Training colleges want to teach robot arc welding on a complete cell that students can program, watch and see into.
We need a robotic arc welding training cell: a six-axis welding robot with its stand, fence, work table, power source, controls and student's desk.

1. Volume is 60 cells a year. Aim for a works cost under 40,000 euros each, complete.
2. The robot carries 5 kg at its tool flange and reaches 1.44 m from its upright axis to the wrist centre. The flange is ISO 9409-1-40-4-M6.
3. It turns at least 150° each way about its upright axis. Its three main joints move at 100°/s or faster.
4. It comes back to a taught seam within 0.5 mm at the table.
5. It welds a 400 mm practice seam by MIG, at up to 350 A.
6. It takes ISO 544 S270 wire spools (15 kg) and a 40-litre gas cylinder, 219 mm across and 1,325 mm high.
7. Supply is three-phase 380 V, 50 Hz, with neutral and earth, from a 32 A outlet.
8. All equipment fits a floor bay of 4.6 m by 5.5 m.
9. Bystanders are kept out of the robot's reach, yet a standing class sees over the fence. Work is wheeled in through a way at least 1.2 m wide.
10. Spatter and arc light are screened at the work.
11. Every place from which the cell is run has an emergency stop, which ends both movement and arc.
12. College cranes lift 250 kg, so no single lift may exceed that.
13. The maker is a machine builder with a foundry. It has no gear grinder, and at this volume can't pay for dies or permanent moulds.

**Design reasoning**

**What 5 kg at 1.44 m asks of the arm**

I put the shoulder 150 mm ahead of the upright axis, with a 600 mm lower arm and a forearm of 720 mm, set 120 mm above the elbow. With the lower arm 70° forward, the wrist centre reaches 150 + 600·sin 70° + √(720² + 120²) = 1,444 mm.

With the lower arm 70° forward or back, axis 2 also bears its greatest load. With payload and welding gear it holds an estimated 330 N m, still to be tested. For the wrist I take the 5 kg as centred 150 mm ahead of the flange and 100 mm off its axis.

**Where the weight and the money go**

| Choice | Taken | Rejected, and why |
|---|---|---|
| Elbow drive | At the shoulder, through crank and tie rod | At the elbow: about 30 kg of gearbox and motor adds 30·9.81·0.564 = 166 N m, and without the tie rod the forearm's 85 N m falls on axis 2 too. With the springs' help it would hold about 480 N m, against 344 rated |
| Main gears | Our own spur trains | Bought precision reducers: less play, but three costly units in every arm |
| Motors of axes 5 and 6 | Behind the elbow | At the wrist: 2.8 kg at 720 mm adds 20 N m to axis 3 |
| Large housings | Sand castings | Die castings: the tooling can't be paid for |

**One gear train, used three times**

Axes 1 to 3 each have the same type of 1 kW motor and the same pinions and intermediate wheels, so each of these gears is made 180 times a year. The ratio is (108/17)·(85/17)·(72/20) = 114.4. At 120°/s the motor turns at 20·114.4 = 2,290 rpm, within its 3,000. At 94% efficiency its 3.2 N m gives 344 N m.

The last mesh is module 2 and 31 mm wide. Peak torque loads it with 1,021/0.108 = 9.5 kN, a tooth-root stress of about 9,500/(31·2·0.30) = 510 MPa. That calls for case-hardened steel.

Play decides the seam error. The flanks are ground after hardening, by a subcontractor, and each pinion suits the measured centres of its bores. Mesh play is then 0.025 mm in the last stage and 0.02 mm in the others.

| Axis | Holding or moving torque asked, N m | Rated / peak, N m | Main bearings |
|---|---|---|---|
| 1 | about 500 for a moment, to bring an estimated 48 kg·m² at full reach to speed in 0.2 s | 344 / 1,021 | crossed roller, 90 × 210 |
| 2 | after the springs, about 230 at full reach and 270 with the lower arm 70° back | 344 / 1,021 | two 32914, one 6816 |
| 3 | about 85, payload and forearm | 344 / 450 | two 32914 |
| 4 | 12.5 | 31 / 92 | 6013, 6911 |
| 5 | 12.5 | 23 / 27 | 6902, 6802 in each cheek |
| 6 | 5 | 12 / 12 | 6902, 6905 |

The drives limit the current of axes 3, 5 and 6 to what the rod bearings, wrist keys and mitre gears bear.

**Springs, tie rod and stops**

Without springs, 330 N m would leave axis 2 almost no margin. Two tension springs of 1.8 N/mm stretch 176 mm at full reach. They pull 317 N each at a lever of 164 mm, which gives 104 N m.

The crank is 175 mm long. At 70° from square its lever falls to 175·cos 70° = 60 mm, so 450 N m pulls the tie rod with 7.5 kN. Each eye has a 4204 bearing that stands 12.5 kN.

Polyurethane buffers end axes 2 and 3. A full-speed overrun of axis 2 is estimated at 32 kN. Two 12 mm dowels under each stop block take it in shear: 32,000/226 = 142 MPa.

**A slim wrist, kept off the welding current**

Two 200 W motors turn with the forearm. Belts, long shafts, bevel gears and spur gears give 3·3·76/17 = 40:1. The shafts' front stubs are quenched and tempered 42CrMo4, because each bevel pinion overhangs on a 6 mm seat.

Current must not return through bearings. A 12 mm phenolic plate and insulating bushes hold the torch arm. The spool turns on a plastic hub, and an acetal bush holds the wire inlet. Current goes back through the table's bare steel top.

**Leads through turning joints**

The harness rises through the hollow waist. Its ±170° twists a free length of about 0.5 m, or 340° a metre; the cables are made for 360°. Behind the elbow, the leads of axes 5 and 6 lie in a flat spiral that winds with axis 4. Clips hold the harness on both sides of the waist.

**Stand, table and fence**

The arm, pedestal and floor frame bolt together, so that each is a lift of its own. The fence has seven like panels on eight posts, and the eighth bay is the way in. The table, controller trolley, cabinet and desk run on braked castors.

The arm stands 320 mm behind the fence's middle, which leaves the front for the table and the slung gas cylinder. This costs guarding distance behind the arm.

| Pieces | Material | Process, and what it asks |
|---|---|---|
| Base, waist lid, turntable, shoulder housings, gear covers | cast iron | sand cast, milled; 2° draft, 2.5 mm stock on machined faces |
| Lower arm, elbow housing, tie rod | aluminium A356 | sand cast, bored |
| Crank | ductile iron | sand cast, milled |
| Spur gears and pinion shafts | 16MnCr5 | turned, hobbed, case-hardened, ground |
| Forearm tube; tubular shaft | 6061-T6; C45 | turned from thick-walled tube |
| Wrist housing and covers; tilt body | 6061-T6; C45 | milled |
| Motor hood | 3003-H14 | spun |
| Stand; fence | S235; S355 | sawn tube and cut plate, welded, coated |
| Table frame; table top | 6063-T6; S235 | sawn and welded; laser cut, left bare |
| Cabinet frame; skins | S235; DC01 | sawn and welded; laser cut, door and roof folded |
| Desk frame; top | S235; MDF | sawn and welded; routed |

Motors, bearings, controller, welder, feeder, torch, castors and fence mesh are bought.

**Building it, and getting back in**

1. Anchor the frame; bolt on the pedestal, base and waist gear.
2. Fit the axis 2 gearbox, lower arm and crank, then the axis 3 gearbox. The bearing carrier's screws go in once both uprights stand.
3. Add the wire spool and its holder, the upper arm, tie rod and springs, then the torch and feeder.
4. Set up the table, fence and cabinets; connect and test.

The uprights stand 200 mm apart. A shoulder motor is 155 mm long and needs 44 mm to withdraw, so it comes out with the gearbox shut. Its mesh is set from outside by shifting it in its seat.

**Check against the brief**

The model that follows doesn't yet have the changes asked for below; the guarding, the arc screens, the table's floor pins and the desk's stop must be in it before release.

| Need | Verdict |
|---|---|
| 60 a year, 40,000 euros | Not costed. Shared gears, sand castings, like fence panels and bought electrics serve it |
| 5 kg | To be tested; the rated torques cover the estimated holding loads |
| 1.44 m; flange | Met: 1,444 mm; flange to the standard |
| 150° each way; 100°/s | Speed met: 120°/s. The joint turns 170°, but whether the folded arm keeps 150° inside the guarding limits is to be tested: at 1.1 m from the rear fence they leave it less than 1,680 − 1,100 = 580 mm behind the upright axis |
| 0.5 mm at the seam | To be tested. At the seam's ends, waist gear play alone is 0.00029 rad·1,414 mm = 0.41 mm from side to side, and the wrist adds more, so as drawn it will probably fail. Each seam must be taught and welded from the same side, so that the same flanks bear, and the table pinned to the floor, as castors alone won't hold it to 0.5 mm |
| 400 mm seam, 350 A | To be tested. The nozzle comes within about 12 mm of the table top, 1,400 mm ahead of the upright axis |
| Spool and cylinder | Met |
| 32 A supply | Met: 18,000/(√3·380) = 27 A for controller and welder; the 230 V circuit adds about 2 A to one phase |
| Floor bay | Met: 4.13 × 4.91 m; 4.28 m long with the arm at its furthest overhang, and up to 4.13 + 0.47 = 4.6 m with the front fence moved out |
| Bystanders out of reach | **Missed.** The nozzle reaches 1,930 mm; at 170° it passes the rear fence line by 1,930·cos 10° − 1,680 = 220 mm, and at 90° the nearer side by 30 mm. The way in has no gate. The way in needs a gate whose switch stops arm and arc, and the controller needs safety-rated limits that keep arm and torch further inside the fence than a bystander can reach over or through it. The fence must rise to 1.4 m and end within 180 mm of the floor, against 295 now; ISO 13857 then asks 1.1 m, plus the arm's stopping travel, still to be measured. The seam lies only 2,320 − 1,400 = 920 mm inside the front, so the front fence must also move out into the bay's spare 470 mm, with a short panel added on each side; the limits cost reach on every side, and a dearer controller |
| View and way in | Met: 1.33 m high, and the 1.4 m asked for is still below a standing adult's eyes; 1.9 m between post feet |
| Spatter and arc light | **Missed in part.** Screens 282 mm high stand on three sides. The side toward the arm is open and a standing class sees over them, so everyone needs a visor. Arc-filtering screens must stand higher on the three sides, and the open one needs a low screen under the arm, with a shield on the torch for the light that passes above it; their sizes have to be worked out, and the shield takes some of the 5 kg |
| Emergency stops | **Missed at the desk**; elsewhere to be tested. Pendant, controller and cabinet each have one; they drop the motor contactors and brakes and end the arc. The desk has none, so its computer may serve for programming but not for starting the cell. A stop must be added there and wired to the safety relay |
| 250 kg lifts | To be tested. The frame is about 200 kg and the pedestal about 145 kg; the arm is 225 kg by estimate, without spool, feeder and torch, so the first one must be weighed |

One further trade-off: the motor of axis 6 follows axes 5 and 6 together. If both ran at 280°/s in the adding direction it would need 3,760 rpm, so the controller must slow such moves.

design.py (build123d, millimetres) builds the pieces and their assembly, and ends with product, the parts list, where each made piece names the folder of its shop programs. Part 1 of 6:

FILE: design.py
"""Robotic arc welding training cell: a six-axis parallel-link arm of 5 kg payload and 1.44 m reach, on its stand, in its fence."""
import functools
import math
from bisect import bisect
from collections import defaultdict
from contextlib import contextmanager
from itertools import accumulate

from build123d import *


# ---- Axes. The arm reaches toward -x; the origin is on the floor under axis 1.
FOOT_Z = 710
SHOULDER_X, SHOULDER_Z = -150, 475
LOWER_ARM, ARM_OFFSET, FOREARM, FLANGE_OFFSET, CRANK = 600, 120, 720, 85, 175
POSE_2, POSE_3, POSE_5 = 27, 30, 30  # lower arm forward, forearm down, wrist down

# ---- Shop standards
PITCH = {3: 0.5, 4: 0.7, 5: 0.8, 6: 1, 8: 1.25, 10: 1.5, 12: 1.75, 16: 2}
CLEAR = {3: 3.4, 4: 4.5, 5: 5.5, 6: 6.6, 8: 9, 10: 11, 12: 13.5, 16: 18}
CAP_HEAD = {3: (5.5, 2.5), 4: (7, 3), 5: (8.5, 4), 6: (10, 5), 8: (13, 6), 10: (16, 8), 12: (18, 10), 16: (24, 14)}  # ISO 4762: head, key
BUTTON_HEAD = {4: (7.6, 2.5), 5: (9.5, 3), 6: (10.5, 4), 10: (17.5, 6)}  # ISO 7380: head, key
NUT = {4: (7, 3.2), 5: (8, 4.7), 8: (13, 6.8), 10: (16, 8.4)}  # ISO 4032: across flats, height
NUT_INSERT = {5: 1.5, 8: 2.4}  # ISO 7040: what it is higher
WASHER = {4: (4.3, 9, 0.8), 8: (8.4, 16, 1.6), 10: (10.5, 20, 2), 16: (17, 30, 3)}  # ISO 7089
RIVET_NUT = {4: (6, 0.5, 10, 4.5), 6: (9, 0.6, 13.9, 6.5)}  # reduced head: hole, head's height, length under it, thread
GLAND = {16: (19, 23, 7, 10), 25: (30, 30, 9, 17)}  # spanner, height, thread, largest cable
HARNESS_CLIP, CONDUIT_CLIP, BATTERY_CLIP = (35, 15, 2.8, 26, 6.4), (25, 15, 2.8, 21, 6.4), (15, 12, 1.4, 15.5, 5.3)  # bore, width, band, reach to the screw, hole
STUD = (5, 10, 6.5, 1)  # ISO 13918: thread, length, flange, its height
BEARING = {"626": (6, 19, 6), "688": (8, 16, 5), "4204": (20, 47, 18), "6013": (65, 100, 18), "6200": (10, 30, 9), "6202": (15, 35, 11),
           "6802": (15, 24, 5), "6816": (80, 100, 10), "6900": (10, 22, 6), "6901": (12, 24, 6), "6902": (15, 28, 7), "6905": (25, 42, 9), "6911": (55, 80, 13),
           "32004": (20, 42, 15), "32005": (25, 47, 15), "32914": (70, 100, 20)}
SHIM = {8: (14, 0.5), 12: (18, 0.5), 20: (28, 0.5)}  # DIN 988, by the bore: outside, thickness; each is picked to suit
CIRCLIP = {30: (1.2, 3, 4.8, 2, 5.5), 47: (1.75, 4.4, 6.4, 2.5, 7.3)}  # DIN 472, by the bore: thickness, width, lugs, plier holes, gap
CIRCLIP_GROOVE = {30: (31.4, 1.3), 47: (49.5, 1.85)}  # DIN 472: diameter, width
KEY = {"motor": (5, 5, 16), "first": (6, 6, 14), "second": (8, 7, 16), "roll": (8, 7, 20), "carrier": (5, 5, 12), "small": (4, 4, 8), "wrist": (5, 5, 10)}  # DIN 6885: width, height, length
LEAD_IN, STOCK, DRAFT, PRESS, SLIP = 0.5, 2.5, 2, 0.03, 0.04  # chamfers, stock on castings, draft, interference, play of close fits
PILOT_PLAY, SHRINK = 0.15, 0.08  # of large pilots; interference of the forearm's spigots
K6, N7, P7 = 0.01, 0.012, 0.02  # what a journal is over its bearing's bore, and a tight seat under its outer ring
# a journal of 10 or less whose bearing comes with a cover is js5, and drawn at the bore's size: the ring pushes on by hand, so that no press loads the balls
KNOCK_OUT = 6.6  # the hole that a dowel is driven out through
P6 = 0.015  # what a diamond pin's shank is over its reamed hole
BOX_PIN, SMALL_PIN, SIDE_PIN, NOSE_PIN = (8, 20, 11), (5, 16, 8.5), (3, 12, 6), (3, 10, 5.5)  # pairs of locating pins: diameter, length, pressed length
DIAMOND = (0.75, 0.2, 0.005)  # the second of a pair is relieved toward the first, and takes up an 80th of its diameter in their distance: its head's width, lands and play, in diameters
EDGE_BREAK = 0.3  # of cut edges that a hand meets
# All flanks are ground after hardening, each pinion and idler to suit the measured centres of its bores, so that nothing is set inside a shut box.
PLAY = {2: 0.025, 1.5: 0.02, 1: 0.02}  # mm in a mesh, by the module; in the largest, runout and 10 K of warmth take 0.016 of it
MOTOR_SHIFT = 0.3  # a motor's mesh is set from outside, by a shift in its seat, and a bevel gear's by shims

# ---- Servomotors: flange, flange thickness, length, pilot, screw circle, screw, shaft, shaft length
MAIN_MOTOR = (80, 12, 155, 70, 90, 6, 14, 43)
WRIST_MOTOR = (60, 8, 105, 50, 70, 5, 8, 36)
FLAT = {6: 0.8, 8: 0.8, 12: 1.5}  # depth of the driving flat, by the shaft
TORQUE_LIMIT = {"axis 3": 450, "axis 5": 27, "axis 6": 12}  # N m that the rod's bearings (70 degrees from square), the wrist's keys and the mitre gears bear; the drives' current is limited to it

# ---- The three-stage spur gearbox of axes 1 to 3. Heights run from the motor's face
STAGES = ((2, 108, 17), (1.5, 85, 17), (1.5, 72, 20))  # module, wheel, pinion, from the output back to the motor
SPANS = [m * (wheel + pinion) / 2 for m, wheel, pinion in STAGES]
MAIN_RATIO = math.prod(wheel / pinion for m, wheel, pinion in STAGES)
THIRD_AT, SECOND_AT = (SPANS[0], 0), (SPANS[0] + SPANS[1], 0)
PINION_BEARINGS = ((THIRD_AT, "32004"), (SECOND_AT, "6202"))
INNER_SEAT, OUTER_SEAT, BOX_WALL, BOX_DEPTH = 22, 78, 8, 100  # mouths of the pinion shafts' bearing seats
OUTPUT_FACE, SECOND_FACE, FIRST_FACE = (26, 57), (59, 75), (26, 42)
SECOND_SEAT, FIRST_SEAT = 25, 18  # diameters that the wheels sit on
SEALING_CAP = (28, 4)  # shuts the bore behind a pinion shaft's bearing, through which the press's anvil backs the inner ring

# ---- Base and waist
DRUM_R, DRUM_H, BASE_WALL, SPLIT_Z, LID_Z = 222, 84, 9, 92, 120
BASE_TAIL = (300, 100, 55)
FEET, FOOT_R, FOOT_H = [(-242, 0), (200, 202), (200, -202)], 29, 34
FOOT_DOWEL, FOOT_DOWEL_OFF = (10, 60), 18.5  # beside the two rear bolts
FOOT_DOWELS = [(x + FOOT_DOWEL_OFF, y) for x, y in FEET[1:]]
BOTTOM_T, DRAIN_AT, DRAIN_Z, DRAIN_SEAT = 1.9, (280, 0), 1.5, 30
BOTTOM_SCREWS = [(x, s * y) for x, y in ((-154, 154), (0, 217.5), (100, 200), (345, 150.5), (435.5, 70)) for s in (1, -1)]
WEDGE_X, WEDGE_HALF, WEDGE_H, NOTCH = (255, 440), 155, 180, (338, 79)
PANEL_AT, PANEL, WINDOW = (388, 0, 87), (112, 250, 3.04), (80, 218)  # the connector plate on the slope
PANEL_SEAT, PANEL_SCREWS = -1.5, [(x, y) for x in (-48, 48) for y in (-115, 0, 115)]
SOCKETS, SOCKET_SIZES, RELEASE_AT = [(0, -88), (0, -42)], [(32, 38, 14, 20), (22, 26, 14, 20)], (18, -5)  # thread, head, height, depth
BOARD, BOARD_AT, BOARD_HOLES, BOARD_GAP = (64, 90, 1.6), (0, 58), [(x, y) for x in (-27, 27) for y in (-40, 40)], 5
GLAND_HOLE, MOTOR_1_WAYS, HOOD_WAYS = 25.5, ((0, -4, 7), (0, 4, 5)), tuple((x, y, 5) for x in (3, -3) for y in (3, -3))  # x, y and diameter of each cable in a gland
BATTERY_AT, EARTH_AT, LEAD_OUT = (30, -62), (-29, -98), (-18, -6)
BASE_CLIP, TABLE_CLIP_X = (240, -110, 60), -85  # the clips between which the harness twists
WAIST_MOTOR_AT = (SECOND_AT[0] + SPANS[2], 0)
WAIST_ROOM, LID, LID_LEDGE = ((0, 0, 116), (250, 0, 50)), ((0, 0, 160), (262, 0, 69)), 26
LID_SCREWS = [(-148, 0), *[(x, s * y) for x, y in ((-105, 105), (0, 148), (130, 110), (235, 72)) for s in (1, -1)]]
LID_DOWELS, LID_PLUG, STOP_PIN_AT, STOP_PIN = [(-57, 137), (185, -89)], (150, 52), (-195, 0), (24, 76, 20, 22)  # the pin, then its shank
STOP_FLATS, PLUG_SUNK = 19, 2.5
SLEW, SLEW_Z, SLEW_CIRCLES = (90, 210, 25), 118, (112, 187)  # crossed roller bearing
WAIST_HUB, WAIST_ENDS, CABLE_BORE, LINER = 130, (29, 137.5), 50, (44, 66)  # the liner's bore and collar
WAIST_DOWELS, ZERO_PIN_AT = [(0, 36), (0, -36)], (166, 0)
TABLE_R, TABLE_Z, TABLE_WALL = 126, (124, 168, 196), 24
TABLE_SCREWS, TABLE_DOWELS, TABLE_SCREW_Z = (-60, -30, 0, 30, 60), (-45, 45), 182

# ---- Shoulder. A gearbox lies along its own x, which leans down to the rear.
GAP, LEAN = 100, 48  # the gap leaves each motor the length of its shaft to be drawn back
MOTOR_BEND, MOTOR_TILT = {-1: 50, 1: 24}, 25  # off the gearbox's line, for axes 2 and 3; the motors lie flat to flat under the tie rod's lowest sweep
MOTOR_AT = {hand: (SECOND_AT[0] + SPANS[2] * math.cos(math.radians(bend)), SPANS[2] * math.sin(math.radians(bend))) for hand, bend in MOTOR_BEND.items()}
MOTOR_TURN = {-1: 180 - LEAN - MOTOR_TILT, 1: LEAN + MOTOR_TILT - 90}  # the plugs of axis 2 point forward, those of axis 3 down
PEAR, RIM, BOX_SPLIT, COVER_FLANGE = ((0, 0, 130), (212, 0, 120)), 16, 56, 66
RIM_SCREWS = [(-122, 0), (324, 0), *[(x, s * y) for x, y in ((-86, 86), (6, 122), (110, 117), (217, 112), (291, 79)) for s in (1, -1)]]
RIM_DOWELS, OIL_PLUGS = [(58, 119.5), (58, -119.5)], [(-86, 0), (262, 52), (262, -52)]  # the filler, above the hub, and a drain for each hand
FOOT_FLANGE, ANCHOR, ANCHOR_T = 22, (35, 162), 16  # the springs' anchor, behind and above axis 2
SHAFT_D, SHAFT_BORE, SHAFT_ENDS, SHAFT_CIRCLE, TAPERS = 70, 32, (-30, 103), 52, (11, 72)
SHAFT_DOWEL, TAPER_SHIM, SHAFT_RELIEF = (10, 28), 0.5, 69.8
CAP_D, CAP_CIRCLE, CAP_Z = 124, 110, (104, 117)
CARRIER_CIRCLE, CARRIER_T, SUPPORT_Y, SUPPORT_FLOAT = 156, 8, -72, 1
SPOOL, SPOOL_AT, SPOOL_PLATE, WIRE_PACK = (270, 52, 103), (62, 5), 6.35, 246  # ISO 544 S270: flanges, bore, width
SPINDLE, SPOOL_HUB, SPOOL_Z, DRIVE_PIN_R = (20, 100), 50, 12, 44.5  # ISO 544: a 50 hub with a drive pin
LINER_AT, LINER_POST = (SPOOL_AT[0] + WIRE_PACK / 2, 115), (19.05, 31.75, 80)
LINER_BUSH, FINE = (20, 22, 28, 4), 1.5  # thread, length, collar, its height; the pitch of bush and nipple

# ---- Lower arm: x along it, z to the front
LOWER_ROWS = [(-70, -70, 70, -70, 70, 7, 0), (10, -70, 70, -70, 70, 7, 0), (80, -70, 70, -60, 69, 7, 0), (160, -70, 70, -46, 66, 6, 0), (230, -66, 66, -41, 64, 5, 0),
              (330, -52, 52, -36, 64, 4.5, 0), (430, -43, 43, -28, 62, 4, 0), (520, -40, 40, -32, 52, 4, 0), (590, -40, 40, -38, 38, 5, 0), (638, -40, 40, -38, 38, 5, 0)]
LOWER_WALL, FORK, FORK_ENDS, HUB_FACE, ELBOW_FACE, CABLE_WINDOW = 7, 50, (75, 250), 74, 44, (495, 56, 40)
ARM_CLIP, ROD_FLUTE, ROD_WINDOW = (170, 48), (36, -43), (430, 72, 36)  # flute and window in the arm's back clear the tie rod and its eye to 76 degrees from square
CRANK_Y, CRANK_T, ROD_D, ROD_EYE = -18, 26, 30, (29, 12, 15)  # the eye's radius, and its faces on the shoulder's and the circlip's side
ROD_HALF = BEARING["4204"][2] / 2
SPRING_Y, SPRING_COIL = GAP + ANCHOR_T + 6.5, (40, 4.5, 320)  # outside diameter, wire, free length
SLEEVE, GUIDE, EYE_STEPS, EYE_HEAD = (47.625, 1.2, 362), (44.45, 1, 250), (24, 28, 40, 52, 69), ((0, 0, 21), (0, 40, 30))
EYE_FACES, EYE_LIP = (5.5, 8.5), 26  # the head's faces on the shoulder's and the circlip's side; the shoulder's bore
HOOK_SLOT, HOOK_PIN, GLUE_GAP = (7, 48), (8, 24), 0.3  # the fork's width and floor
HOOK_PIN_Z = EYE_STEPS[3] + (SPRING_COIL[1] + HOOK_PIN[0]) / 2

# ---- Stops of axes 2 and 3: four like buffers, of 2 kN a mm
# An overrun at 120 degrees a second, with the drive at its peak, presses one of axis 2 in by 16 with 32 kN, and one of axis 3 by 8 with 15 kN.
STOP_AT = 71  # degrees: axis 2 from upright, axis 3 from square
BUFFER, BUFFER_SCREWS, BUFFER_FLOOR = (60, 25, 40), [(17, 0), (-17, 0)], 6  # length, width, height
BUFFER_R, LUG_X, LUG_Y, LUG_SPAN, STOP_DRAFT = 100, (32, 130), (60, GAP - 3), 64, 1.2  # axis 2: a sector on the lower arm meets the buffers on two blocks of the housing
STOP_BLOCK, BLOCK_SCREW, BLOCK_DOWELS, BLOCK_DOWEL, BLOCK_PAD = (63.5, 50, 25.4), (0, 18), [(16, 38), (-16, 38)], (12, 28), 21
FLANK_SEAT, HORN_R, ANVIL_ANGLE, ANVIL_Y = (125, 31), 105, 47, (-54, -16.5)  # axis 3: the buffers on the crank's flank and horn meet an anvil in the lower arm

# ---- Elbow housing and axis 4: x to the rear of the elbow, z up from it
CHEEK, CHEEK_FACE, NOSE_X, ROLL_X = (46, 72), 74, -188, 31  # ROLL_X: the roll motor's face
ROLL_STAGES = ((1, 144, 17), (1, 96, 16))
ROLL_SPANS = [m * (wheel + pinion) / 2 for m, wheel, pinion in ROLL_STAGES]
ROLL_RATIO = math.prod(wheel / pinion for m, wheel, pinion in ROLL_STAGES)
CHAMBER, CHAMBER_WALL = ((0, 0, 87), (sum(ROLL_SPANS), 0, 45)), 11
CHAMBER_SCREWS = [(-81.5, 0), (176, 0), *[(x, s * y) for x, y in ((-41, 70.5), (40, 73), (115, 48.5)) for s in (1, -1)]]
CHAMBER_DOWELS = [(78, 60.5), (78, -60.5)]
# along the roll axis, from the roll motor's face
ROLL_FLOOR, ROLL_FIRST, ROLL_SECOND, ROLL_SPLIT, ROLL_BACK, ROLL_NUT, BELT_PLANES, MOTOR_PLATE, HOOD_ENDS = 11, (14, 24), (29, 43), 48, 66, 80, (101.5, 115.5), (124, 132), (64, 280)
ROLL_SEAT, ROLL_STOP, STOP_BUSH = 60, (54, 155, 8), (8, 14, 10)  # the wheel's seat; radius, travel and depth of the stop pin
LOOP_POST, LOOP_POST_D = (0, -66, 242), 12.7  # holds the turning end of the leads' spiral
TUBE_BORE, HOOD_D, HOOD_WALL, BRACKET_SCREWS, BRACKET_Y = 45, 158, 3.04, (-90, -45, 0), -90
HOOD_SPIGOT, HOOD_CORNER = HOOD_D - 2 * HOOD_WALL - 0.5, 18
FOREARM_ENDS, FOREARM_D, SPIGOT_D, SPIGOT_L, SPIGOT_SCREWS = (-200, -600), (110, 104), 90, 36, 6

# ---- Axes 5 and 6
BELT_PITCH, PULLEYS, BELT_TEETH, BELT_W, PULLEY_W = 3, (48, 16), 60, 9, 12.7
DRIVE_TUBE, DRIVE_STUB = (11.112, 1.5), (9.525, 12, 15)  # outside diameter, wall; collar's diameter and length, plug's length
BELT_TAKE_UP, PINION_SEAT = 0.75, 6.016  # how far a motor shifts each way; the bevel pinion's ground seat
STUB_SPAN, STUB_NOSE, SEAT_L, SEAT_FILLET, SEAT_PLAIN = 38, 8, 10, 0.5, 3  # over a stub's two bearings; on to the pinion; its seat, whose flat ends short of the fillet
DRIVE_Y, SPACERS, SPACER_SPIGOT = 15, [(x, y) for x in (15, -15) for y in (51, -51)], (10, 3)
RETAINER_T, RETAINER_SCREWS, STUB_ROOM = 2.28, [(19, 0), (-19, 0)], 20
BEVELS, MITRE, SIDE_TRAIN = (1, 45, 15), (1.5, 20), (1, 76, 33, 17)
WRIST_RATIO = PULLEYS[0] / PULLEYS[1] * BEVELS[1] / BEVELS[2] * SIDE_TRAIN[1] / SIDE_TRAIN[3]
CROSS_X, SIDE_SPANS = 77.5, [SIDE_TRAIN[0] * (SIDE_TRAIN[2] + count) / 2 for count in SIDE_TRAIN[1::2]]
IDLER_X = (SIDE_SPANS[0] ** 2 - SIDE_SPANS[1] ** 2 + CROSS_X ** 2) / (2 * CROSS_X)
IDLER_AT = (IDLER_X, math.sqrt(SIDE_SPANS[0] ** 2 - IDLER_X ** 2))
AXLE_D, AXLE_SUNK = 12, 1.5
WRIST_R, WRIST_BACK, WRIST_GAP, POCKET_Y, SIDE_Y, SIDE_T, BEVEL_ROOM = 50, 112, 28, 38, 51, 7, (50, 30, 29)
FORK_ROOM, FORK_STEP, SIDE_OUTLINE = ((-70, 49), (0, 58)), 33, ((0, 0, WRIST_R), (80, 0, 23.5))
SIDE_SCREWS, SIDE_DOWELS = [(-32, 32), (-32, -32), (74, 20.5), (74, -20.5), (97, 0)], [(36, 33), (36, -33)]
SOCKET_SCREWS, SOCKET_DOWELS, WRIST_FLANGE, SCALLOP = [(x, y) for x in (39.5, -39.5) for y in (8, -8)], [(0, 41), (0, -41)], 18, 18
TILT_R, TILT_FACE, NOSE_SCREWS, NOSE_DOWELS = 27, 20, [(x, y) for x in (21.5, -21.5) for y in (21.5, -21.5)], [(22.5, 8), (-22.5, -8)]
FLANGE_D, FLANGE_T, FLANGE_PILOT, FLANGE_CIRCLE = 50, 10, 25, 40  # ISO 9409-1-40-4-M6

# ---- Welding gear on the arm
INSULATOR, TORCH_Z, TORCH_D, CLAMP_X, TORCH_ARM_W = (76, 12), 150, 36, (-200, -168), 56
BRACKET, SHELF_Z, FEEDER_SCREWS = (-150, 220, 135, 4.76), 200, [(x, -165) for x in (-20, 160)]
FEEDER_X, FEEDER_Y, FEEDER_Z = (-120, 200), (-228, -40), (290, 498)
FEEDER_PORTS = {"torch socket": (60, -135, 395, -170), "torch plug": (42, -135, 395, -225), "sensor": (36, -165, 325, -160), "control": (20, -100, 325, 225), "wire": (22, -135, 395, 230), "current": (34, -150, 325, 270), "gas": (16, -195, 350, 225),
                "crash line": (14, -195, 315, 222)}  # diameter, y, z, end
FEEDER_LID_SCREWS, HOSE_BRACKET = [(x, 312) for x in (-90, 170)], (-240, 178, 6.35)

# ---- Stand
STAND_X, FRAME_X, FRAME, FRAME_TUBE, FRAME_FOOT, RISER, BEARER_X = -15, -180, (1440, 1060), (101.6, 4), 12.7, 76, 360
DECK_T, PEDESTAL_FOOT, COLUMN, PEDESTAL_TOP, PAD = 15.88, (660, 600, 19.05), (304.8, 9.5), (540, 490, 19.05), (57.15, 34)
FRAME_Z = FRAME_FOOT + FRAME_TUBE[0]
COLUMN_Z = (FRAME_Z + DECK_T + PEDESTAL_FOOT[2], FOOT_Z - PAD[1] - PEDESTAL_TOP[2])
RAIL_PLUG_Y, CAP_T, PLUG_T = -430, 3.04, 3
LIFTING_RAIL = FRAME[1] + FRAME_TUBE[0] - 2 * CAP_T
PEDESTAL_BOLTS = [(x, y) for x in (-290, 0, 290) for y in (-268, 268)]

# ---- Fence
CORNER, BAY, FENCE_Z, POST, RAIL, POST_FOOT, MESH = (-2320, -1900), 2000, (295, 1330), (38.1, 2), (19.05, 2), (125, 100, 9.53), (80, 3)
FENCE_BOLTS = ((450, 1150), (480, 1180))  # heights for runs along x and along y
FENCE_SLEEVE, SLEEVE_HOLE, SLING_Z = (11.112, 1.2), 11.5, 970
PANEL_W, PANEL_H = BAY - POST[0], FENCE_Z[1] - FENCE_Z[0]

# ---- Furniture, each about its own middle on the floor
CASTOR_H, CASTOR_STEM, CASTOR_PLATE, BAR = 90, 12, 12.7, (38.1, 2)
LEG_Z = CASTOR_H + CASTOR_PLATE
BENCH_AT, BENCH, BENCH_LEGS, BENCH_Z, SCREEN_Z = (-1448, -70), (522, 1212), (436, 1060), 760, 1080
BENCH_TOP, BENCH_SCREW_X, RETURN_AT = 4.76, 215, (40, -340)
CYLINDER_AT, CYLINDER = (-2125, -1772), (219, 1325)
WELDER_AT, WELDER = (-1380, -2365), (310, 540, 490, 50)
TROLLEY_AT, TROLLEY, TROLLEY_Z, CONTROLLER = (-745, -2295), (570, 600), 290, (680, 560, 700)
CONTROLLER_OFF, TROLLEY_SCREW_Y = (42, 10), 200
CABINET_AT, CABINET, CABINET_Z, CABINET_BAR, SKIN = (-50, -2330), 600, (1330, 1398), (50.8, 2), 1.52
CABINET_PANEL, PANEL_Z, MOUNTING_T = (520, 1150), 715, 4.76
ROOF, ROOF_SPACERS = (580, 36, 60), 490  # the width of its top, its depth and its bevel; the pitch of what carries it
GRIP, GRIPS = (22, 78), [(220, -380), (-220, -380)]  # the cut-outs in a side panel, whose y points down
GLANDS, GLAND_Y = {"network": (165, 16), "mains": (110, 25), "desk": (55, 16), "welder": (0, 25), "robot": (-55, 25), "stop": (-110, 25), "bus": (-165, 16)}, 150  # x, thread
DOOR_SCREEN, DOOR_BUTTONS, DOOR_LOCK = (0, 345, 250, 180), [(x, 110) for x in (-150, -55, 40, 135)], (-228, 0)
DESK_AT, DESK, DESK_Z, DESK_TUBE = (965, -2418), (1240, 680, 18), 780, (38.1, 2, 63.5)
# the front castors stand 128 behind the top's edge: 750 N at 50 from it tips the desk with 77 N m, against 150 that hold it down
DESK_FOOT, DESK_CASTOR_IN, DESK_LEG_Y, DESK_TIES, DESK_BACK = (-232, 337), 20, 245, (130, 232), 231
DESK_HOLES, DESK_HOLE, SHELF, COMPUTER_Y, MONITOR_AT = [(x, 275) for x in (-410, 0, 410)], 60, (420, 4.76), -33, (245, 225)


# ======================================================================== modelling aids
ADD, CUT = Mode.ADD, Mode.SUBTRACT
UP, DOWN, EAST, WEST, NORTH, SOUTH = (0, 0, 1), (0, 0, -1), (1, 0, 0), (-1, 0, 0), (0, 1, 0), (0, -1, 0)
CENTRE = [(0, 0)]
FEATURES = []  # holes, turned sections and teeth of the piece being modelled, which its programs read


def piece(function):
    """Models a piece once, and keeps its list of features with it."""
    @functools.cache
    @functools.wraps(function)
    def modelled(*sizes, **named):
        start = len(FEATURES)
        part = function(*sizes, **named)
        part.features = FEATURES[start:]
        del FEATURES[start:]
        return part
    return modelled


def sin(angle):
    return math.sin(math.radians(angle))


def cos(angle):
    return math.cos(math.radians(angle))


def tan(angle):
    return math.tan(math.radians(angle))


def circle(d, count, start=0, about=(0, 0)):
    return [(about[0] + d / 2 * cos(start + 360 * k / count), about[1] + d / 2 * sin(start + 360 * k / count)) for k in range(count)]


def on(points, z, plane=Plane.XY):
    return [plane.from_local_coords((x, y, z)) for x, y in points]


def corners(w, h):
    return [(x * w / 2, y * h / 2) for x, y in ((1, 1), (-1, 1), (-1, -1), (1, -1))]


def outline(points):
    return Face(Wire.make_polygon([(x, y, 0) for x, y in points]))


def hull(*circles, grow=0):
    """The outline stretched round circles (x, y, r), given anticlockwise."""
    circles = [(x, y, r + grow) for x, y, r in circles]
    pairs = list(zip(circles, circles[1:] + circles[:1]))
    normals = [math.degrees(math.atan2(b[1] - a[1], b[0] - a[0]) - math.acos((a[2] - b[2]) / math.dist(a[:2], b[:2]))) for a, b in pairs]
    rim = lambda c, angle: (c[0] + c[2] * cos(angle), c[1] + c[2] * sin(angle))
    edges = []
    for k, (a, b) in enumerate(pairs):
        sweep = (normals[k] - normals[k - 1]) % 360
        edges += [Edge.make_three_point_arc(rim(a, normals[k - 1]), rim(a, normals[k] - sweep / 2), rim(a, normals[k])), Edge.make_line(rim(a, normals[k]), rim(b, normals[k]))]
    return Face(Wire(edges))


def oblong(x0, x1, y0, y1, r):
    return hull((x1 - r, y1 - r, r), (x0 + r, y1 - r, r), (x0 + r, y0 + r, r), (x1 - r, y0 + r, r))


def centred(w, h, r):
    return oblong(-w / 2, w / 2, -h / 2, h / 2, r)


def round_face(d, x=0, y=0):
    return Face(Wire.make_circle(d / 2, Plane((x, y, 0))))


def prism(face, z0, z1, taper=0, edge=0, plane=Plane.XY):
    """A face drawn from z0 to z1, narrowing by taper, with its far edge rounded."""
    way = plane.z_dir * math.copysign(1, z1 - z0)
    face = plane.offset(z0) * face
    with BuildPart() as part:
        extrude(face if face.normal_at().dot(way) > 0 else -face, abs(z1 - z0), dir=way, taper=taper)
        if edge:
            fillet(part.faces().sort_by(Axis((0, 0, 0), way))[-1].edges(), edge)
    return part.part


def pad(face, z0, z1, taper=0, edge=0, plane=Plane.XY, mode=ADD):
    add(prism(face, z0, z1, taper, edge, plane), mode=mode)


def pocket(face, z0, z1, taper=0, edge=0, plane=Plane.XY):
    pad(face, z0, z1, taper, edge, plane, CUT)


def disc(d, z0, z1, at=CENTRE, plane=Plane.XY, mode=ADD):
    add([Solid.make_cylinder(d / 2, abs(z1 - z0), Plane(p, x_dir=plane.x_dir, z_dir=plane.z_dir)) for p in on(at, min(z0, z1), plane)], mode=mode)


def block(x0, x1, y0, y1, z0, z1, mode=ADD):
    add(Solid.make_box(abs(x1 - x0), abs(y1 - y0), abs(z1 - z0), Plane((min(x0, x1), min(y0, y1), min(z0, z1)))), mode=mode)


def break_edges(cut=None):
    """Chamfers cut edges: a flat plate's outline on both sides, if none are given."""
    chamfer(cut or [edge for face in faces().filter_by(Plane.XY) for edge in face.outer_wire().edges()], EDGE_BREAK)
    FEATURES.append(dict(kind="broken edges"))


def spun(points):
    """The solid of a half section (radius, z) about z."""
    points = [p for p, q in zip(points, [points[-1], *points]) if math.dist(p, q) > 1e-6]
    return Solid.revolve(Face(Wire.make_polygon([(r, 0, z) for r, z in points])), 360, Axis.Z)


def boss(d, z0, z1, at=CENTRE, plane=Plane.XY, mode=ADD, foot=3):
    """A cast boss with draft, d across at its top z1, that flares into the wall at z0."""
    way, high = math.copysign(1, z1 - z0), abs(z1 - z0)
    root = d / 2 + (high - foot) * tan(DRAFT + 1)
    flare = [(root + foot * (1 - cos(a)), foot * (1 - sin(a))) for a in (60, 30, 0)]
    shape = spun([(0, -1), (root + 1.2 * foot, -1), *flare, (d / 2, high), (0, high)])
    add([Plane(p, x_dir=plane.x_dir, z_dir=plane.z_dir * way) * shape for p in on(at, z0, plane)], mode=mode)


def stepped(start, steps, inside=False, lead=LEAD_IN, sharp=()):
    """One side of a turned section: (diameter, up to z) or (diameter, diameter, up to z), with its outer corners chamfered."""
    points, z = [], start
    for k, step in enumerate(steps):
        r0, r1, end, way = step[0] / 2, step[-2] / 2, step[-1], 1 if inside else -1
        before, after = steps[k - 1][-2] / 2 if k else r0 + 9 * way, steps[k + 1][0] / 2 if k + 1 < len(steps) else r1 + 9 * way
        broken = [r0 == r1 > 0 and step[0] not in sharp and (other - r) * way > 1.5 * lead for r, other in ((r0, before), (r1, after))]
        points += [(r0 + way * lead, z), (r0, z + lead)] if broken[0] else [(r0, z)]
        points += [(r1, end - lead), (r1 + way * lead, end)] if broken[1] else [(r1, end)]
        z = end
    return [p for p, q in zip(points, [None, *points]) if p != q]


def turned(start, outside, inside=None, lead=LEAD_IN, sharp=()):
    outer = stepped(start, outside, False, lead, sharp)
    inner = stepped(start, inside or [(0, outside[-1][-1])], True, lead, sharp)
    FEATURES.append(dict(kind="turned", outer=outer, inner=inner))
    add(spun(outer + inner[::-1]))


def hole(kind, section, mouths, way, **sizes):
    tool = spun([(0, section[0][1]), *section, (0, section[-1][1])])
    add([Plane(mouth, z_dir=way) * tool for mouth in mouths], mode=CUT, clean=False)
    FEATURES.extend(dict(kind=kind, at=tuple(Vector(mouth)), way=tuple(Vector(way)), **sizes) for mouth in mouths)


def drill_point(d, depth):
    return [(d / 2, depth), (0, depth + d / 2 * tan(20))]


def drilled(d, depth, mouths, way=DOWN, sunk=0, above=0):
    """A through hole, countersunk to the diameter sunk."""
    mouth = [(sunk / 2, -above), (sunk / 2, 0), (d / 2, (sunk - d) / 2)] if sunk else [(d / 2, -above)]
    hole("drill", [*mouth, (d / 2, depth)], mouths, way, d=d, depth=depth, sunk=sunk, above=above)


def tapped(d, depth, mouths, way=DOWN, through=False, pitch=None, above=0):
    pitch = pitch or PITCH[d]
    core = round(d - pitch + 0.01, 1)
    end = [] if through else [(core / 2, depth), *drill_point(core, depth + 2 * pitch)]
    hole("tap", [(d / 2, -above), (d / 2, depth), *end], mouths, way, d=d, depth=depth, pitch=pitch, core=core, through=through, above=above)


def reamed(d, depth, mouths, way=DOWN, through=False):
    end = [] if through else [(d / 2 - 0.1, depth), *drill_point(d - 0.2, depth + 1)]
    hole("ream", [(d / 2, 0), (d / 2, depth), *end], mouths, way, d=d, depth=depth, through=through, above=0)


def recess(d, depth, mouths, way=DOWN, above=0, through=False):
    """A milled counterbore, spot face or clearance bore."""
    hole("recess", [(d / 2, -above), (d / 2, depth)], mouths, way, d=d, depth=depth, above=above, through=through)


def seat(d, depth, mouths, way=DOWN, through=False):
    """An H7 seat with its lead-in."""
    hole("seat", [(d / 2 + LEAD_IN, 0), (d / 2, LEAD_IN), (d / 2, depth)], mouths, way, d=d, depth=depth, above=0, through=through)


def blind_seat(size, mouths, way=DOWN, tight=0):
    """The seat of a bearing; the floor stands clear of the inner ring."""
    bore, outside, width = BEARING[size]
    seat(outside - tight, width, mouths, way)
    recess(round(0.3 * bore + 0.7 * outside), 0.5, [Vector(mouth) + Vector(way) * width for mouth in mouths], way)


def circlip_groove(bore, mouths, way=DOWN):
    """In a seat; it ends at mouths, on the face of the ring that its circlip holds."""
    d, width = CIRCLIP_GROOVE[bore]
    hole("groove", [(d / 2, -width), (d / 2, 0)], mouths, way, d=d, depth=0, above=width)


def marked(mouths, way=DOWN, d=3):
    """Shallow drilled dots. Those on the two sides of a joint line up at its zero"""
    hole("mark", [(d / 2, -2), *drill_point(d, 1)], mouths, way, d=d, depth=1)


def off_centre(d, z0, z1, at):
    """A bore that is ground about an axis of its own."""
    pocket(round_face(d, *at), z0, z1)
    FEATURES.append(dict(kind="off centre", d=d, at=at, z0=z0, z1=z1))


def half_tooth(module, count, r):
    """Half the angle of an involute tooth at radius r."""
    involute = lambda a: math.tan(a) - a
    base = module * count / 2 * cos(20)
    return math.degrees((math.pi - PLAY[module] / module) / 2 / count + involute(math.radians(20)) - involute(math.acos(min(base / r, 1))))


def tip(module, count):
    return module * (count + 2)


def teeth(module, count, z0, z1):
    """Cuts 20 degree spur teeth; the first points along x."""
    root, top, base = module * (count / 2 - 1.25), module * (count / 2 + 1.15), module * count / 2 * cos(20)
    low, edges = max(root, base), []
    for k in range(count):
        flank = lambda r, side, k=k: (r * cos(a := 360 * k / count + side * half_tooth(module, count, r)), r * sin(a), z0)
        rising, falling = [Edge.make_three_point_arc(*(flank(r, side) for r in (low, (low + top) / 2, top)[::-side])) for side in (-1, 1)]
        gap = [flank(low, 1), *([flank(root, 1), flank(root, -1, k + 1)] if low > root else []), flank(low, -1, k + 1)]
        edges += [rising, Edge.make_line(flank(top, -1), flank(top, 1)), falling, *(Edge.make_line(p, q) for p, q in zip(gap, gap[1:]))]
    add(Solid.extrude(Face(Wire.make_circle(top + 5, Plane.XY.offset(z0)), [Wire(edges)]), (0, 0, z1 - z0)), mode=CUT, clean=False)
    FEATURES.append(dict(kind="teeth", module=module, count=count, z0=z0, z1=z1))


def key_floor(d, key):
    return d / 2 - 0.6 * KEY[key][1]


def keyseat(d, key, z):
    """A round-ended seat toward x in a shaft, centred at z."""
    w, h, length = KEY[key]
    pocket(hull((0, z - (length - w) / 2, w / 2), (0, z + (length - w) / 2, w / 2)), key_floor(d, key), d / 2 + 0.01, plane=Plane.YZ)
    FEATURES.append(dict(kind="keyseat", w=w, length=length, z=z, floor=key_floor(d, key), top=d / 2))


def keyway(d, key, z0, z1):
    w, h, length = KEY[key]
    top = key_floor(d, key) + h + 0.2
    block(0, top, -w / 2, w / 2, z0, z1, CUT)
    FEATURES.append(dict(kind="keyway", w=w, to=top, z0=z0, z1=z1))


def flat(d, z0, z1):
    block(d / 2 - FLAT[d], d / 2, -d / 2, d / 2, z0, z1, CUT)
    FEATURES.append(dict(kind="flat", d=d, floor=d / 2 - FLAT[d], z0=z0, z1=z1))


def flatted_bore(d, z0, z1):
    a = math.degrees(math.acos(1 - 2 * FLAT[round(d)] / d))
    ends = [(d / 2 * cos(a), side * d / 2 * sin(a)) for side in (1, -1)]
    pocket(Face(Wire([Edge.make_three_point_arc(ends[0], (-d / 2, 0), ends[1]), Edge.make_line(ends[1], ends[0])])), z0, z1)


def hexagon(flats):
    return outline(circle(flats / cos(30), 6))


def section(x, y0, y1, z0, z1, n, mid, slope, side):
    """The outline across X at x: y0 to y1 wide at height mid, z0 to z1 high. n: 2 an ellipse, 3 full, 6 nearly square; (above, below) if they differ. Both halves lean in from mid by slope, the draft."""
    y, half, edges = (y0 + y1) / 2, (y1 - y0) / 2, []
    for high, power in zip((z1 - mid, z0 - mid), n if isinstance(n, tuple) else (n, n)):
        if abs(high) < 1e-6:
            edges.append(Edge.make_line((x, y1, mid), (x, y0, mid)))
            continue
        lean = min(slope * abs(high), 0.6 * half)
        turns = [k * math.pi / 400 for k in range(401)]
        rise = [abs(math.sin(t)) ** (2 / power) if 0 < k < 400 else 0 for k, t in enumerate(turns)]
        fine = [Vector(x, y + (half - lean * r) * math.copysign(abs(math.cos(t)) ** (2 / power), math.cos(t)), mid + high * r) for t, r in zip(turns, rise)]
        run = [0, *accumulate((b - a).length for a, b in zip(fine, fine[1:]))]
        spots = [(bisect(run, s := run[-1] * k / 12) - 1, s) for k in range(1, 12)]
        points = [fine[0], *(fine[i] + (fine[i + 1] - fine[i]) * ((s - run[i]) / (run[i + 1] - run[i])) for i, s in spots), fine[-1]]
        ways = [Vector(0, -lean, way * high).normalized() * (run[-1] / 12) for way in (1, -1)]
        edges.append(Edge.make_spline(points, ways, parameters=list(range(13)), scale=False))
    return Wire([edges[side < 0], Edge.make_line((x, y0, mid), (x, y1, mid))] if side else edges)


def rounded(s, depth, how):
    """Rows that close the end s over depth: a "dome", a barrel about "y" or "z" (which narrows at its tip, for draft), or "flat" with an edge of that radius."""
    x, y0, y1, z0, z1, n, mid = s
    y, out = (y0 + y1) / 2, []
    for f in (0.12, 0.2, 0.3, 0.4, 0.5, 0.6, 0.7, 0.8, 0.87, 0.93, 0.97, 0.99, 1):
        fy, fz = {"dome": (f, f), "y": (1, f), "z": (f, 1 - (1 - f) ** 4 * 1.3), "flat": (1, 1)}[how]
        edge = abs(depth) * (1 - f) * (how == "flat")
        out.append((x + depth * (1 - math.sqrt(1 - f * f)), y + (y0 - y) * fy + edge, y + (y1 - y) * fy - edge, mid + (z0 - mid) * fz + edge, mid + (z1 - mid) * fz - edge, n, mid))
    return out


def even(rows):
    """Rows at even steps, on curves that pass through the given ones and never overshoot them: a loft through uneven sections bulges."""
    flat = [(*r[:5], *(r[5] if isinstance(r[5], tuple) else (r[5], r[5])), r[6]) for r in rows]
    steps = [math.hypot(b[0] - a[0], max(abs(v - u) for u, v in zip(a[1:5], b[1:5]))) for a, b in zip(flat, flat[1:])]
    rates = [[(v - u) / h for u, v in zip(a, b)] for a, b, h in zip(flat, flat[1:], steps)]
    slopes = [rates[0], *([2 * p * q / (p + q) if p * q > 0 else 0 for p, q in zip(a, b)] for a, b in zip(rates, rates[1:])), rates[-1]]
    out, count = [], min(max(round(sum(steps) / 15), 20), 40)
    for i in range(count):
        s, k = i * sum(steps) / (count - 1), 0
        while k < len(steps) - 1 and s > steps[k]:
            s, k = s - steps[k], k + 1
        t, h = s / steps[k], steps[k]
        r = [(1 + 2 * t) * (1 - t) ** 2 * a + t * (1 - t) ** 2 * h * p + t * t * (3 - 2 * t) * b + t * t * (t - 1) * h * q for a, b, p, q in zip(flat[k], flat[k + 1], slopes[k], slopes[k + 1])]
        out.append((*r[:5], (r[5], r[6]), r[7]))
    return out


def laid(rows, wall, start, end, past):
    rows = [(*r[:5], r[5] if len(r) > 5 else 2.5, r[6] if len(r) > 6 else (r[3] + r[4]) / 2) for r in rows]
    if wall:
        slope = lambda k, i: (rows[min(k + 1, len(rows) - 1)][i] - rows[max(k - 1, 0)][i]) / (rows[min(k + 1, len(rows) - 1)][0] - rows[max(k - 1, 0)][0])
        rows = [(r[0], *(r[i] + wall * math.hypot(1, slope(k, i)) * (1 if i % 2 else -1) for i in range(1, 5)), *r[5:]) for k, r in enumerate(rows)]
    for way, how in ((1, start), (-1, end)):
        first, rest = (rows[0], rows[1:]) if way > 0 else (rows[-1], rows[-2::-1])
        first = (first[0] + way * (wall if how else -past * bool(wall)), *first[1:])
        rows = ((rounded(first, way * max(how[0] - wall, 1), how[1]) if how else [first]) + rest)[::way]
    return even(rows)


def body(rows, wall=0.0, start=None, end=None, side=0, past=1.0, draft=1.5, at=Plane.XY):
    """A smooth solid along X through rows (x, y0, y1, z0, z1, n, mid); n and mid may be left off; mid = z0 (a flat bottom) is for solid bodies with square or dome ends only.
    start, end: (depth, "dome", "y", "z" or "flat") closes that end inside the first or last x, round or with an edge radius, and the next row lies further in than depth; None cuts it square and leaves it open.
    With wall: the room inside, which runs past an open end. side: 1 or -1 gives only what lies above or below mid; a room then reaches 1 past it, so that a half shell is the one less the other. at: where X, Y and Z lie."""
    rows = [(*r[:6], r[6] - side * bool(wall)) for r in laid(rows, wall, start, end, past)]
    near = [(rows[max(k - 1, 0)], rows[min(k + 1, len(rows) - 1)]) for k in range(len(rows))]
    steep = [min(math.hypot(1, max(abs(b[1] - a[1]), abs(b[2] - a[2])) / (b[0] - a[0])), 4) for a, b in near]
    return Solid.make_loft([at * section(*r, math.tan(math.radians(draft)) * s, side) for r, s in zip(rows, steep)])


# ======================================================================== standard parts and bought units
@piece
def make_cap_screw(d, length):
    head, key = CAP_HEAD[d]
    with BuildPart() as screw:
        add(spun([(0, -length), (0.4 * d, -length), (d / 2, 0.1 * d - length), (d / 2, 0), (head / 2, 0), (head / 2, 0.9 * d), (head / 2 - 0.1 * d, d), (0, d)]))
        pocket(hexagon(key), 0.45 * d, d)
    return screw.part


@piece
def make_sunk_screw(d, length):
    with BuildPart() as screw:
        add(spun([(0, -length), (0.4 * d, -length), (d / 2, 0.1 * d - length), (d / 2, -0.62 * d), (1.12 * d, 0), (0, 0)]))
        pocket(hexagon({4: 2.5, 6: 4, 8: 5}[d]), -0.44 * d, 0)
    return screw.part


@piece
def make_button_screw(d, length):
    head, socket = BUTTON_HEAD[d]
    with BuildPart() as screw:
        add(spun([(0, -length), (0.4 * d, -length), (d / 2, 0.1 * d - length), (d / 2, 0), (head / 2, 0), (head / 2, 0.1 * d), (0.395 * head, 0.36 * d), (0.4 * d, 0.55 * d), (0, 0.55 * d)]))
        pocket(hexagon(socket), 0.2 * d, 0.55 * d)
    return screw.part


@piece
def make_set_screw(d, length):
    with BuildPart() as screw:
        add(spun([(0, -length), (0.38 * d, -length), (d / 2, 0.12 * d - length), (d / 2, 0), (0, 0)]))
        pocket(hexagon(d / 2), -0.4 * length, 0)
    return screw.part


@piece
def make_shoulder_screw(length):  # ISO 7379, 20 with M16
    with BuildPart() as screw:
        turned(-length - 22, [(16, -length), (20, 0), (30, 14)])
        pocket(hexagon(10), 6, 14)
    return screw.part


@piece
def make_wood_screw():
    with BuildPart() as screw:
        add(spun([(0, -16), (0.5, -16), (2.4, -12.2), (2.4, 0), (4.55, 0), (4.55, 2.3), (3, 4), (0, 4)]))
    return screw.part


@piece
def make_nut(d, insert=0):
    flats, high = NUT[d]
    with BuildPart() as nut:
        pad(hexagon(flats), 0, high)
        if insert:
            disc(flats - 1.5, high, high + insert)
        disc(d, 0, high + insert, mode=CUT)
    return nut.part


@piece
def make_rivet_nut(d):
    """As set, in a wall whose face is z = 0."""
    hole_d, head, length, threaded = RIVET_NUT[d]
    with BuildPart() as nut:
        turned(-length, [(hole_d, 0), (hole_d + 0.9, head)], [(d, threaded - length), (1.2 * d, head)], lead=0.1)
    return nut.part


@piece
def make_stud():
    d, length, flange, high = STUD
    with BuildPart() as stud:
        turned(0, [(flange, high), (d, length)], lead=0.3)
    return stud.part


RING_TERMINAL_HOLE = 5.3  # hole in the ring
RING_TERMINAL_B = 9.5  # ring's outer diameter
RING_TERMINAL_T = 1  # ring thickness
RING_TERMINAL_F = 8.3  # from the stud's axis to the sleeve
RING_TERMINAL_H = 13.5  # sleeve length
RING_TERMINAL_BARREL = 5.6  # barrel's outer diameter; its bore is BARREL - 2 T
RING_TERMINAL_BARRELL = 6.2  # barrel length
RING_TERMINAL_SLEEVE = 6.7  # sleeve diameter before crimping


@piece
def make_ring_terminal_terminal():
    with BuildPart() as terminal:
        with BuildSketch():
            Circle(RING_TERMINAL_B / 2)
            with Locations((RING_TERMINAL_F / 2 - 0.1, 0)):
                Rectangle(RING_TERMINAL_F - 0.2, 0.85 * RING_TERMINAL_BARREL)  # the neck, which runs into the barrel
            Circle(RING_TERMINAL_HOLE / 2, mode=Mode.SUBTRACT)
        extrude(amount=RING_TERMINAL_T)
        with BuildSketch(Plane.YZ.offset(RING_TERMINAL_F - 0.8)):
            with Locations((0, RING_TERMINAL_BARREL / 2)):
                Circle(RING_TERMINAL_BARREL / 2)
                Circle(RING_TERMINAL_BARREL / 2 - RING_TERMINAL_T, mode=Mode.SUBTRACT)
        extrude(amount=RING_TERMINAL_BARRELL)
    return terminal.part


@piece
def make_ring_terminal_sleeve():
    with BuildPart() as sleeve:
        with BuildSketch(Plane.YZ.offset(RING_TERMINAL_F)):
            with Locations((0, RING_TERMINAL_BARREL / 2)):
                Circle(RING_TERMINAL_SLEEVE / 2)
                Circle(RING_TERMINAL_BARREL / 2 + 0.03, mode=Mode.SUBTRACT)
        extrude(amount=RING_TERMINAL_H)
        fillet(sleeve.edges().filter_by(GeomType.CIRCLE).group_by(Axis.X)[-1].sort_by(SortBy.RADIUS)[-1], 0.2)
    return sleeve.part


@piece
def make_cable_lug(d, wide, thick, barrel, length):
    """A tube lug. Its ring lies on z = 0, and its cable leaves along x."""
    with BuildPart() as lug:
        pad(hull((0, 0, wide / 2), (wide, 0, barrel / 2.5)), 0, thick)
        disc(barrel, wide, length, [(0, barrel / 2)], Plane.YZ)
        disc(d + 0.3, 0, thick, mode=CUT)
    return lug.part


@piece
def make_p_clip(bore, wide, band, reach, hole_d):
    """What it holds runs along y, and its screw stands toward x."""
    with BuildPart() as clip:
        disc(bore + 2 * band, -wide / 2, wide / 2, [(0, bore / 2 + band)], Plane.XZ)
        block(0, reach + wide / 2, -wide / 2, wide / 2, 0, 2.8)
        disc(bore, -wide / 2, wide / 2, [(0, bore / 2 + band)], Plane.XZ, CUT)
        disc(hole_d, 0, 2.8, [(reach, 0)], mode=CUT)
    return clip.part


@piece
def make_gland(d, ways=()):
    """ways: the holes of its insert, where it takes several cables."""
    flats, high, threaded, bore = GLAND[d]
    with BuildPart() as gland:
        turned(-threaded, [(d, 0), (flats - 4, high - 6), (flats - 2, bore + 4, high)])
        for z0, z1 in ((0, high / 4), (0.4 * high, high - 6)):
            pad(hexagon(flats), z0, z1)
        disc(bore, -threaded, high / 2, mode=CUT)
        for x, y, way in ways or [(0, 0, bore)]:
            disc(way, 0, high, [(x, y)], mode=CUT)
    return gland.part


@piece
def make_insulating_bush():
    with BuildPart() as bush:
        turned(-11.5, [(8, 0), (12, 2)], [(6.2, 2)], lead=0.2)
    return bush.part


@piece
def make_lock_nut(d, outside, width):
    with BuildPart() as nut:
        turned(0, [(outside - 6, outside, 2.5), (outside, width)], [(d, width)])
        with PolarLocations(outside / 2, 4):
            Box(5, outside / 8, 2 * width, mode=CUT)
    return nut.part

@piece
def make_ring(bore, outside, width):
    with BuildPart() as ring:
        disc(outside, 0, width)
        disc(bore, 0, width, mode=CUT)
    return ring.part


@piece
def make_circlip(bore):
    """DIN 472, as it sits in its groove; its gap lies toward -y."""
    (thick, wide, lug, eye, gap), outer = CIRCLIP[bore], CIRCLIP_GROOVE[bore][0] / 2
    reach, across = outer - lug + eye, gap / 2 + eye
    turn = math.degrees(math.asin(across / reach))
    with BuildPart() as ring:
        with BuildSketch() as blank:
            Circle(outer + wide)
            with Locations((0, -0.2 * wide)):
                Circle(outer - 0.8 * wide, mode=CUT)
            with Locations(Rot(0, 0, turn) * Pos(-gap / 4, -outer)):
                Rectangle(2 * eye + gap / 2, 2 * lug)
            mirror(about=Plane.YZ)
            Circle(outer, mode=Mode.INTERSECT)
            Rectangle(gap, 2 * outer, align=(Align.CENTER, Align.MAX), mode=CUT)
            fillet(blank.vertices(), 0.2 * wide)
            with Locations([(side * across, -reach * cos(turn)) for side in (1, -1)]):
                Circle(eye / 2, mode=CUT)
        extrude(amount=thick)
    return ring.part


@piece
def make_dowel(d, length):
    with BuildPart() as pin:
        turned(0, [(d, length)], lead=0.1 * d)
    return pin.part


@piece
def make_diamond_pin(d, length, deep):
    """Its round shank is pressed in; its head bears on two lands, toward y and -y."""
    wide, land, play = (share * d for share in DIAMOND)
    far = math.sqrt((d - play) ** 2 - land ** 2) / 2 * wide / (wide - land)
    with BuildPart() as pin:
        turned(0, [(d + P6, deep), (d - play, length)], lead=0.1 * d)
        with BuildSketch(Plane.XY.offset(deep)):
            Circle(d)
            Polygon((wide / 2, 0), (0, far), (-wide / 2, 0), (0, -far), align=None, mode=CUT)
        extrude(amount=length - deep, mode=CUT)
    return pin.part


@piece
def make_key(key):
    w, h, length = KEY[key]
    with BuildPart() as part:
        with BuildSketch():
            SlotOverall(length, w)
        extrude(amount=h)
        chamfer(part.faces().sort_by(Axis.Z)[0].edges() + part.faces().sort_by(Axis.Z)[-1].edges(), 0.3)
    return part.part


@piece
def make_oil_plug():  # DIN 908 M12x1.5
    with BuildPart() as plug:
        add(spun([(0, -12), (4.95, -12), (6, -10.95), (6, -2.25), (4.8, -2.25), (4.8, 0), (8.5, 0), (8.5, 2.5), (8, 3), (0, 3)]))
        pocket(hexagon(6), -4, 3)
    return plug.part


@piece
def make_ball_bearing(size, inner):
    bore, outside, width = BEARING[size]
    r, big = bore / 2 + 0.16 * (outside - bore), outside / 2 - 0.16 * (outside - bore)
    rows = [0.3 * width, 0.7 * width] if size.startswith("42") else []
    races = lambda r: [point for z in rows for point in ((r, z - 2.5), (r - 1.5, z), (r, z + 2.5))]
    with BuildPart() as ring:
        if inner:
            add(spun([(bore / 2, 0), (r, 0), *races(r), (r, width), (bore / 2, width)]))
        else:  # with its balls and seals
            add(spun([(outside / 2, 0), (big, 0), (big, 0.3), (r + 0.05, 0.3), *races(r + 0.05), (r + 0.05, width - 0.3), (big, width - 0.3), (big, width), (outside / 2, width)]))
    return ring.part


@piece
def make_taper_bearing(size, inner):
    """The cup's back lies on z = 0, the cone's back at the full width; the rollers are drawn as one ring."""
    bore, outside, width = BEARING[size]
    deep, cup = (outside - bore) / 2, 0.78 * width
    small, large = bore / 2 + 0.58 * deep, bore / 2 + 0.84 * deep
    with BuildPart() as ring:
        if inner:
            add(spun([(bore / 2, 0.5), (small - 0.05, 0.5), (large - 0.1, cup), (large - 1, width - 2), (bore / 2 + 0.42 * deep, width - 2), (bore / 2 + 0.42 * deep, width), (bore / 2, width)]))
        else:
            add(spun([(outside / 2, 0), (small - 0.1, 0), (large, cup), (outside / 2, cup)]))
    return ring.part


@piece
def make_slewing_ring(inner):
    bore, outside, width = SLEW
    r = (bore + outside) / 4 - 1
    race = lambda play: [(r + play, 0), (r + play, 5.5), (r + 7 + play, width / 2), (r + play, width - 5.5), (r + play, width)]
    with BuildPart() as ring:
        if inner:
            add(spun([(bore / 2, 0), *race(0), (bore / 2, width)]))
            disc(8, 0, width, circle(SLEW_CIRCLES[0], 12), mode=CUT)
        else:
            add(spun([(outside / 2, 0), *race(0.06), (outside / 2, width)]))
            disc(CLEAR[8], 0, width, circle(SLEW_CIRCLES[1], 12, 15), mode=CUT)
            disc(14, width - 8.6, width, circle(SLEW_CIRCLES[1], 12, 15), mode=CUT)
    return ring.part


@piece
def make_shaft_seal(d, outside, width):
    """DIN 3760 A; the air side lies on z = 0."""
    deep = (outside - d) / 2
    section = [(0.93, 0), (1, 0.1), (1, 0.9), (0.93, 1), (0.72, 1), (0.72, 0.28), (0.36, 0.28), (0.4, 0.9), (0.23, 0.95), (0, 0.76), (0, 0.7), (0.2, 0.28), (0.22, 0)]
    with BuildPart() as seal:
        add(spun([(d / 2 + a * deep, b * width) for a, b in section]))
    return seal.part


@piece
def make_sealing_cap():
    """The air side lies on z = 0."""
    d, width = SEALING_CAP
    with BuildPart() as cap:
        turned(0, [(d, width)], [(0, 1.5), (d - 4, width)])
    return cap.part


@piece
def make_servo(sizes, part):
    """A servomotor with brake and resolver. Its face lies on z = 0 and its shaft points up."""
    side, flange, length, pilot, bolts, screw, shaft, reach = sizes
    across = bolts - CAP_HEAD[screw][0] - 2
    stack, brake, resolver = (-0.55 * length, -flange - 6), (-0.76 * length, -0.6 * length), (-0.93 * length, -0.81 * length)
    with BuildPart() as motor:
        if part == "case":
            pad(centred(side, side, side / 12), -flange, 0)
            pad(outline(circle(across / cos(22.5), 8, 22.5)), -0.78 * length, -flange)
            pad(round_face(across - 2), -0.78 * length, -length, edge=side / 12)
            disc(pilot - SLIP, 0, 3)
            disc(side / 5, 0, across / 2 + side / 4, [(y, -0.88 * length) for y in (side / 7, -side / 7)], Plane.YZ)  # keyed power and resolver plugs
            disc(CLEAR[screw], -flange, 0, circle(bolts, 4, 45), mode=CUT)
            for d, span in ((0.5 * side + 1, (stack[0] - 1, stack[1] + 1)), (0.7 * side, brake), (0.5 * side, resolver), (shaft + 0.1, (resolver[0] - 1, 3))):
                disc(d, *span, mode=CUT)
        elif part == "rotor":
            disc(shaft, resolver[0], reach)
            disc(0.5 * side, *stack)
            if sizes == MAIN_MOTOR:
                keyseat(shaft, "motor", sum(FIRST_FACE) / 2)
            else:
                flat(shaft, 6, reach)
        else:
            d, span = (0.7 * side, brake) if part == "brake" else (0.5 * side, resolver)
            disc(d, *span)
            disc(shaft + 0.2, *span, mode=CUT)
    return motor.part


@piece
def make_bevel_gear(module, count, mate, face, back, hub, bore, plain=0):
    """A stock straight bevel gear. The apex of its cones is the origin, its back lies at z = back, its first tooth points along x. plain: how far its bore is round, from the back."""
    cone = math.degrees(math.atan2(count, mate))
    far, virtual = module * count / 2 / sin(cone), count / cos(cone)
    spot = lambda h, share=1: (share * (far * sin(cone) + h * module * cos(cone)), share * (far * cos(cone) - h * module * sin(cone)))
    near = 1 - face / far
    flank = [(spot(h)[0] / spot(h)[1], half_tooth(module, virtual, module * (virtual / 2 + h)) / cos(cone)) for h in (-1.25, -0.6, -0.3, 0, 0.3, 0.6, 0.9)]
    tooth = [(r, -a) for r, a in flank] + flank[::-1]
    star = lambda z: Wire.make_polygon([(z * r * cos(a + 360 * k / count), z * r * sin(a + 360 * k / count), z) for k in range(count) for r, a in tooth])
    front, heel = spot(-1.7, near), spot(-2)
    with BuildPart() as gear:
        add(spun([(0, front[1]), front, spot(1.2, near), spot(1.2), heel, (0, heel[1])]))
        add(Solid.make_loft([star(spot(1.3, near)[1]), star(heel[1] + 0.2)], True), mode=Mode.INTERSECT)
        disc(hub, heel[1] - 0.5, back)
        flatted_bore(bore, 0, back)
        if plain:
            add(spun([(0, back - plain), (bore / 2, back - plain), (bore / 2, back - 0.6), (bore / 2 + 0.6, back), (0, back)]), mode=CUT)
    return gear.part


def belt_span():
    """The distance between the pulleys that the belt's length gives."""
    big, small = [n * BELT_PITCH / math.tau for n in PULLEYS]
    span = 40
    for _ in range(30):
        a = math.asin((big - small) / span)
        span = (BELT_TEETH * BELT_PITCH - big * (math.pi + 2 * a) - small * (math.pi - 2 * a)) / 2 / math.cos(a)
    return span


def belt_point(s, h):
    """The point s along the belt, clockwise from the top of the large pulley, and h outside its pitch line."""
    (big, small), span = [n * BELT_PITCH / math.tau for n in PULLEYS], belt_span()
    a = math.asin((big - small) / span)
    run, wrap = span * math.cos(a), small * (math.pi - 2 * a)
    if s < run:
        return (big + h) * math.sin(a) + s * math.cos(a), (big + h) * math.cos(a) - s * math.sin(a)
    if s < run + wrap:
        t = math.pi / 2 - a - (s - run) / small
        return span + (small + h) * math.cos(t), (small + h) * math.sin(t)
    if s < 2 * run + wrap:
        return span + (small + h) * math.sin(a) - (s - run - wrap) * math.cos(a), -(small + h) * math.cos(a) - (s - run - wrap) * math.sin(a)
    t = a - math.pi / 2 - (s - 2 * run - wrap) / big
    return (big + h) * math.cos(t), (big + h) * math.sin(t)


@piece
def make_belt():  # HTD 3M
    big, small = [n * BELT_PITCH / math.tau + 0.8 for n in PULLEYS]
    tooth = [(-0.85, -0.36), (-0.45, -1.4), (0.45, -1.4), (0.85, -0.36)]
    with BuildPart() as belt:
        pad(hull((0, 0, big), (belt_span(), 0, small)), -BELT_W / 2, BELT_W / 2)
        pocket(outline([belt_point((k + 0.5) * BELT_PITCH + u, h) for k in range(BELT_TEETH) for u, h in tooth]), -BELT_W / 2, BELT_W / 2)
    return belt.part


@piece
def make_pulley(count):  # HTD 3M; the first groove lies along x
    r, face = count * BELT_PITCH / math.tau - 0.4, BELT_W / 2 + 0.65
    groove = [(-1, 0), (-0.7, -1.25), (0.7, -1.25), (1, 0)]
    with BuildPart() as pulley:
        pad(outline([((r + h) * cos(a), (r + h) * sin(a)) for k in range(count) for u, h in groove for a in [360 * k / count + math.degrees(u / r)]]), -face, face)
        disc(2 * r + 4, face, PULLEY_W / 2)
        disc(2 * r + 4, -face, -PULLEY_W / 2)
        flatted_bore(WRIST_MOTOR[6] + SLIP, -PULLEY_W / 2, PULLEY_W / 2)
        if count == PULLEYS[0]:
            disc(4, 0, r + 1, plane=Plane.YZ, mode=CUT)  # for a set screw on the flat
    return pulley.part


@piece
def make_panel_part(thread, head, high, behind):
    """A socket, button or plug that goes through a panel from above."""
    with BuildPart() as part:
        pad(round_face(head), 0, high, edge=min(high, head) / 5)
        disc(thread, -behind, 0)
    return part.part


@piece
def make_panel_nut(d, flats):
    with BuildPart() as nut:
        pad(hexagon(flats), 0, 4)
        disc(d, 0, 4, mode=CUT)
    return nut.part


@piece
def make_panel_grip():
    w, h = GRIP
    with BuildPart() as grip:
        pad(centred(w + 6, h + 6, 5), 0, 2)
        pad(centred(w + 0.1, h + 0.1, 2), -12, 0)
        pocket(oblong(3 - w / 2, w / 2 - 3, 3 - h / 2, 8, 3), -10, 2)
    return grip.part


@piece
def make_floor_plug(d):
    with BuildPart() as plug:
        turned(0, [(d + 8, 22), (d + 4, 52), (d + 4, 20, 66)], [(d, 14), (0, 66)])
    return plug.part
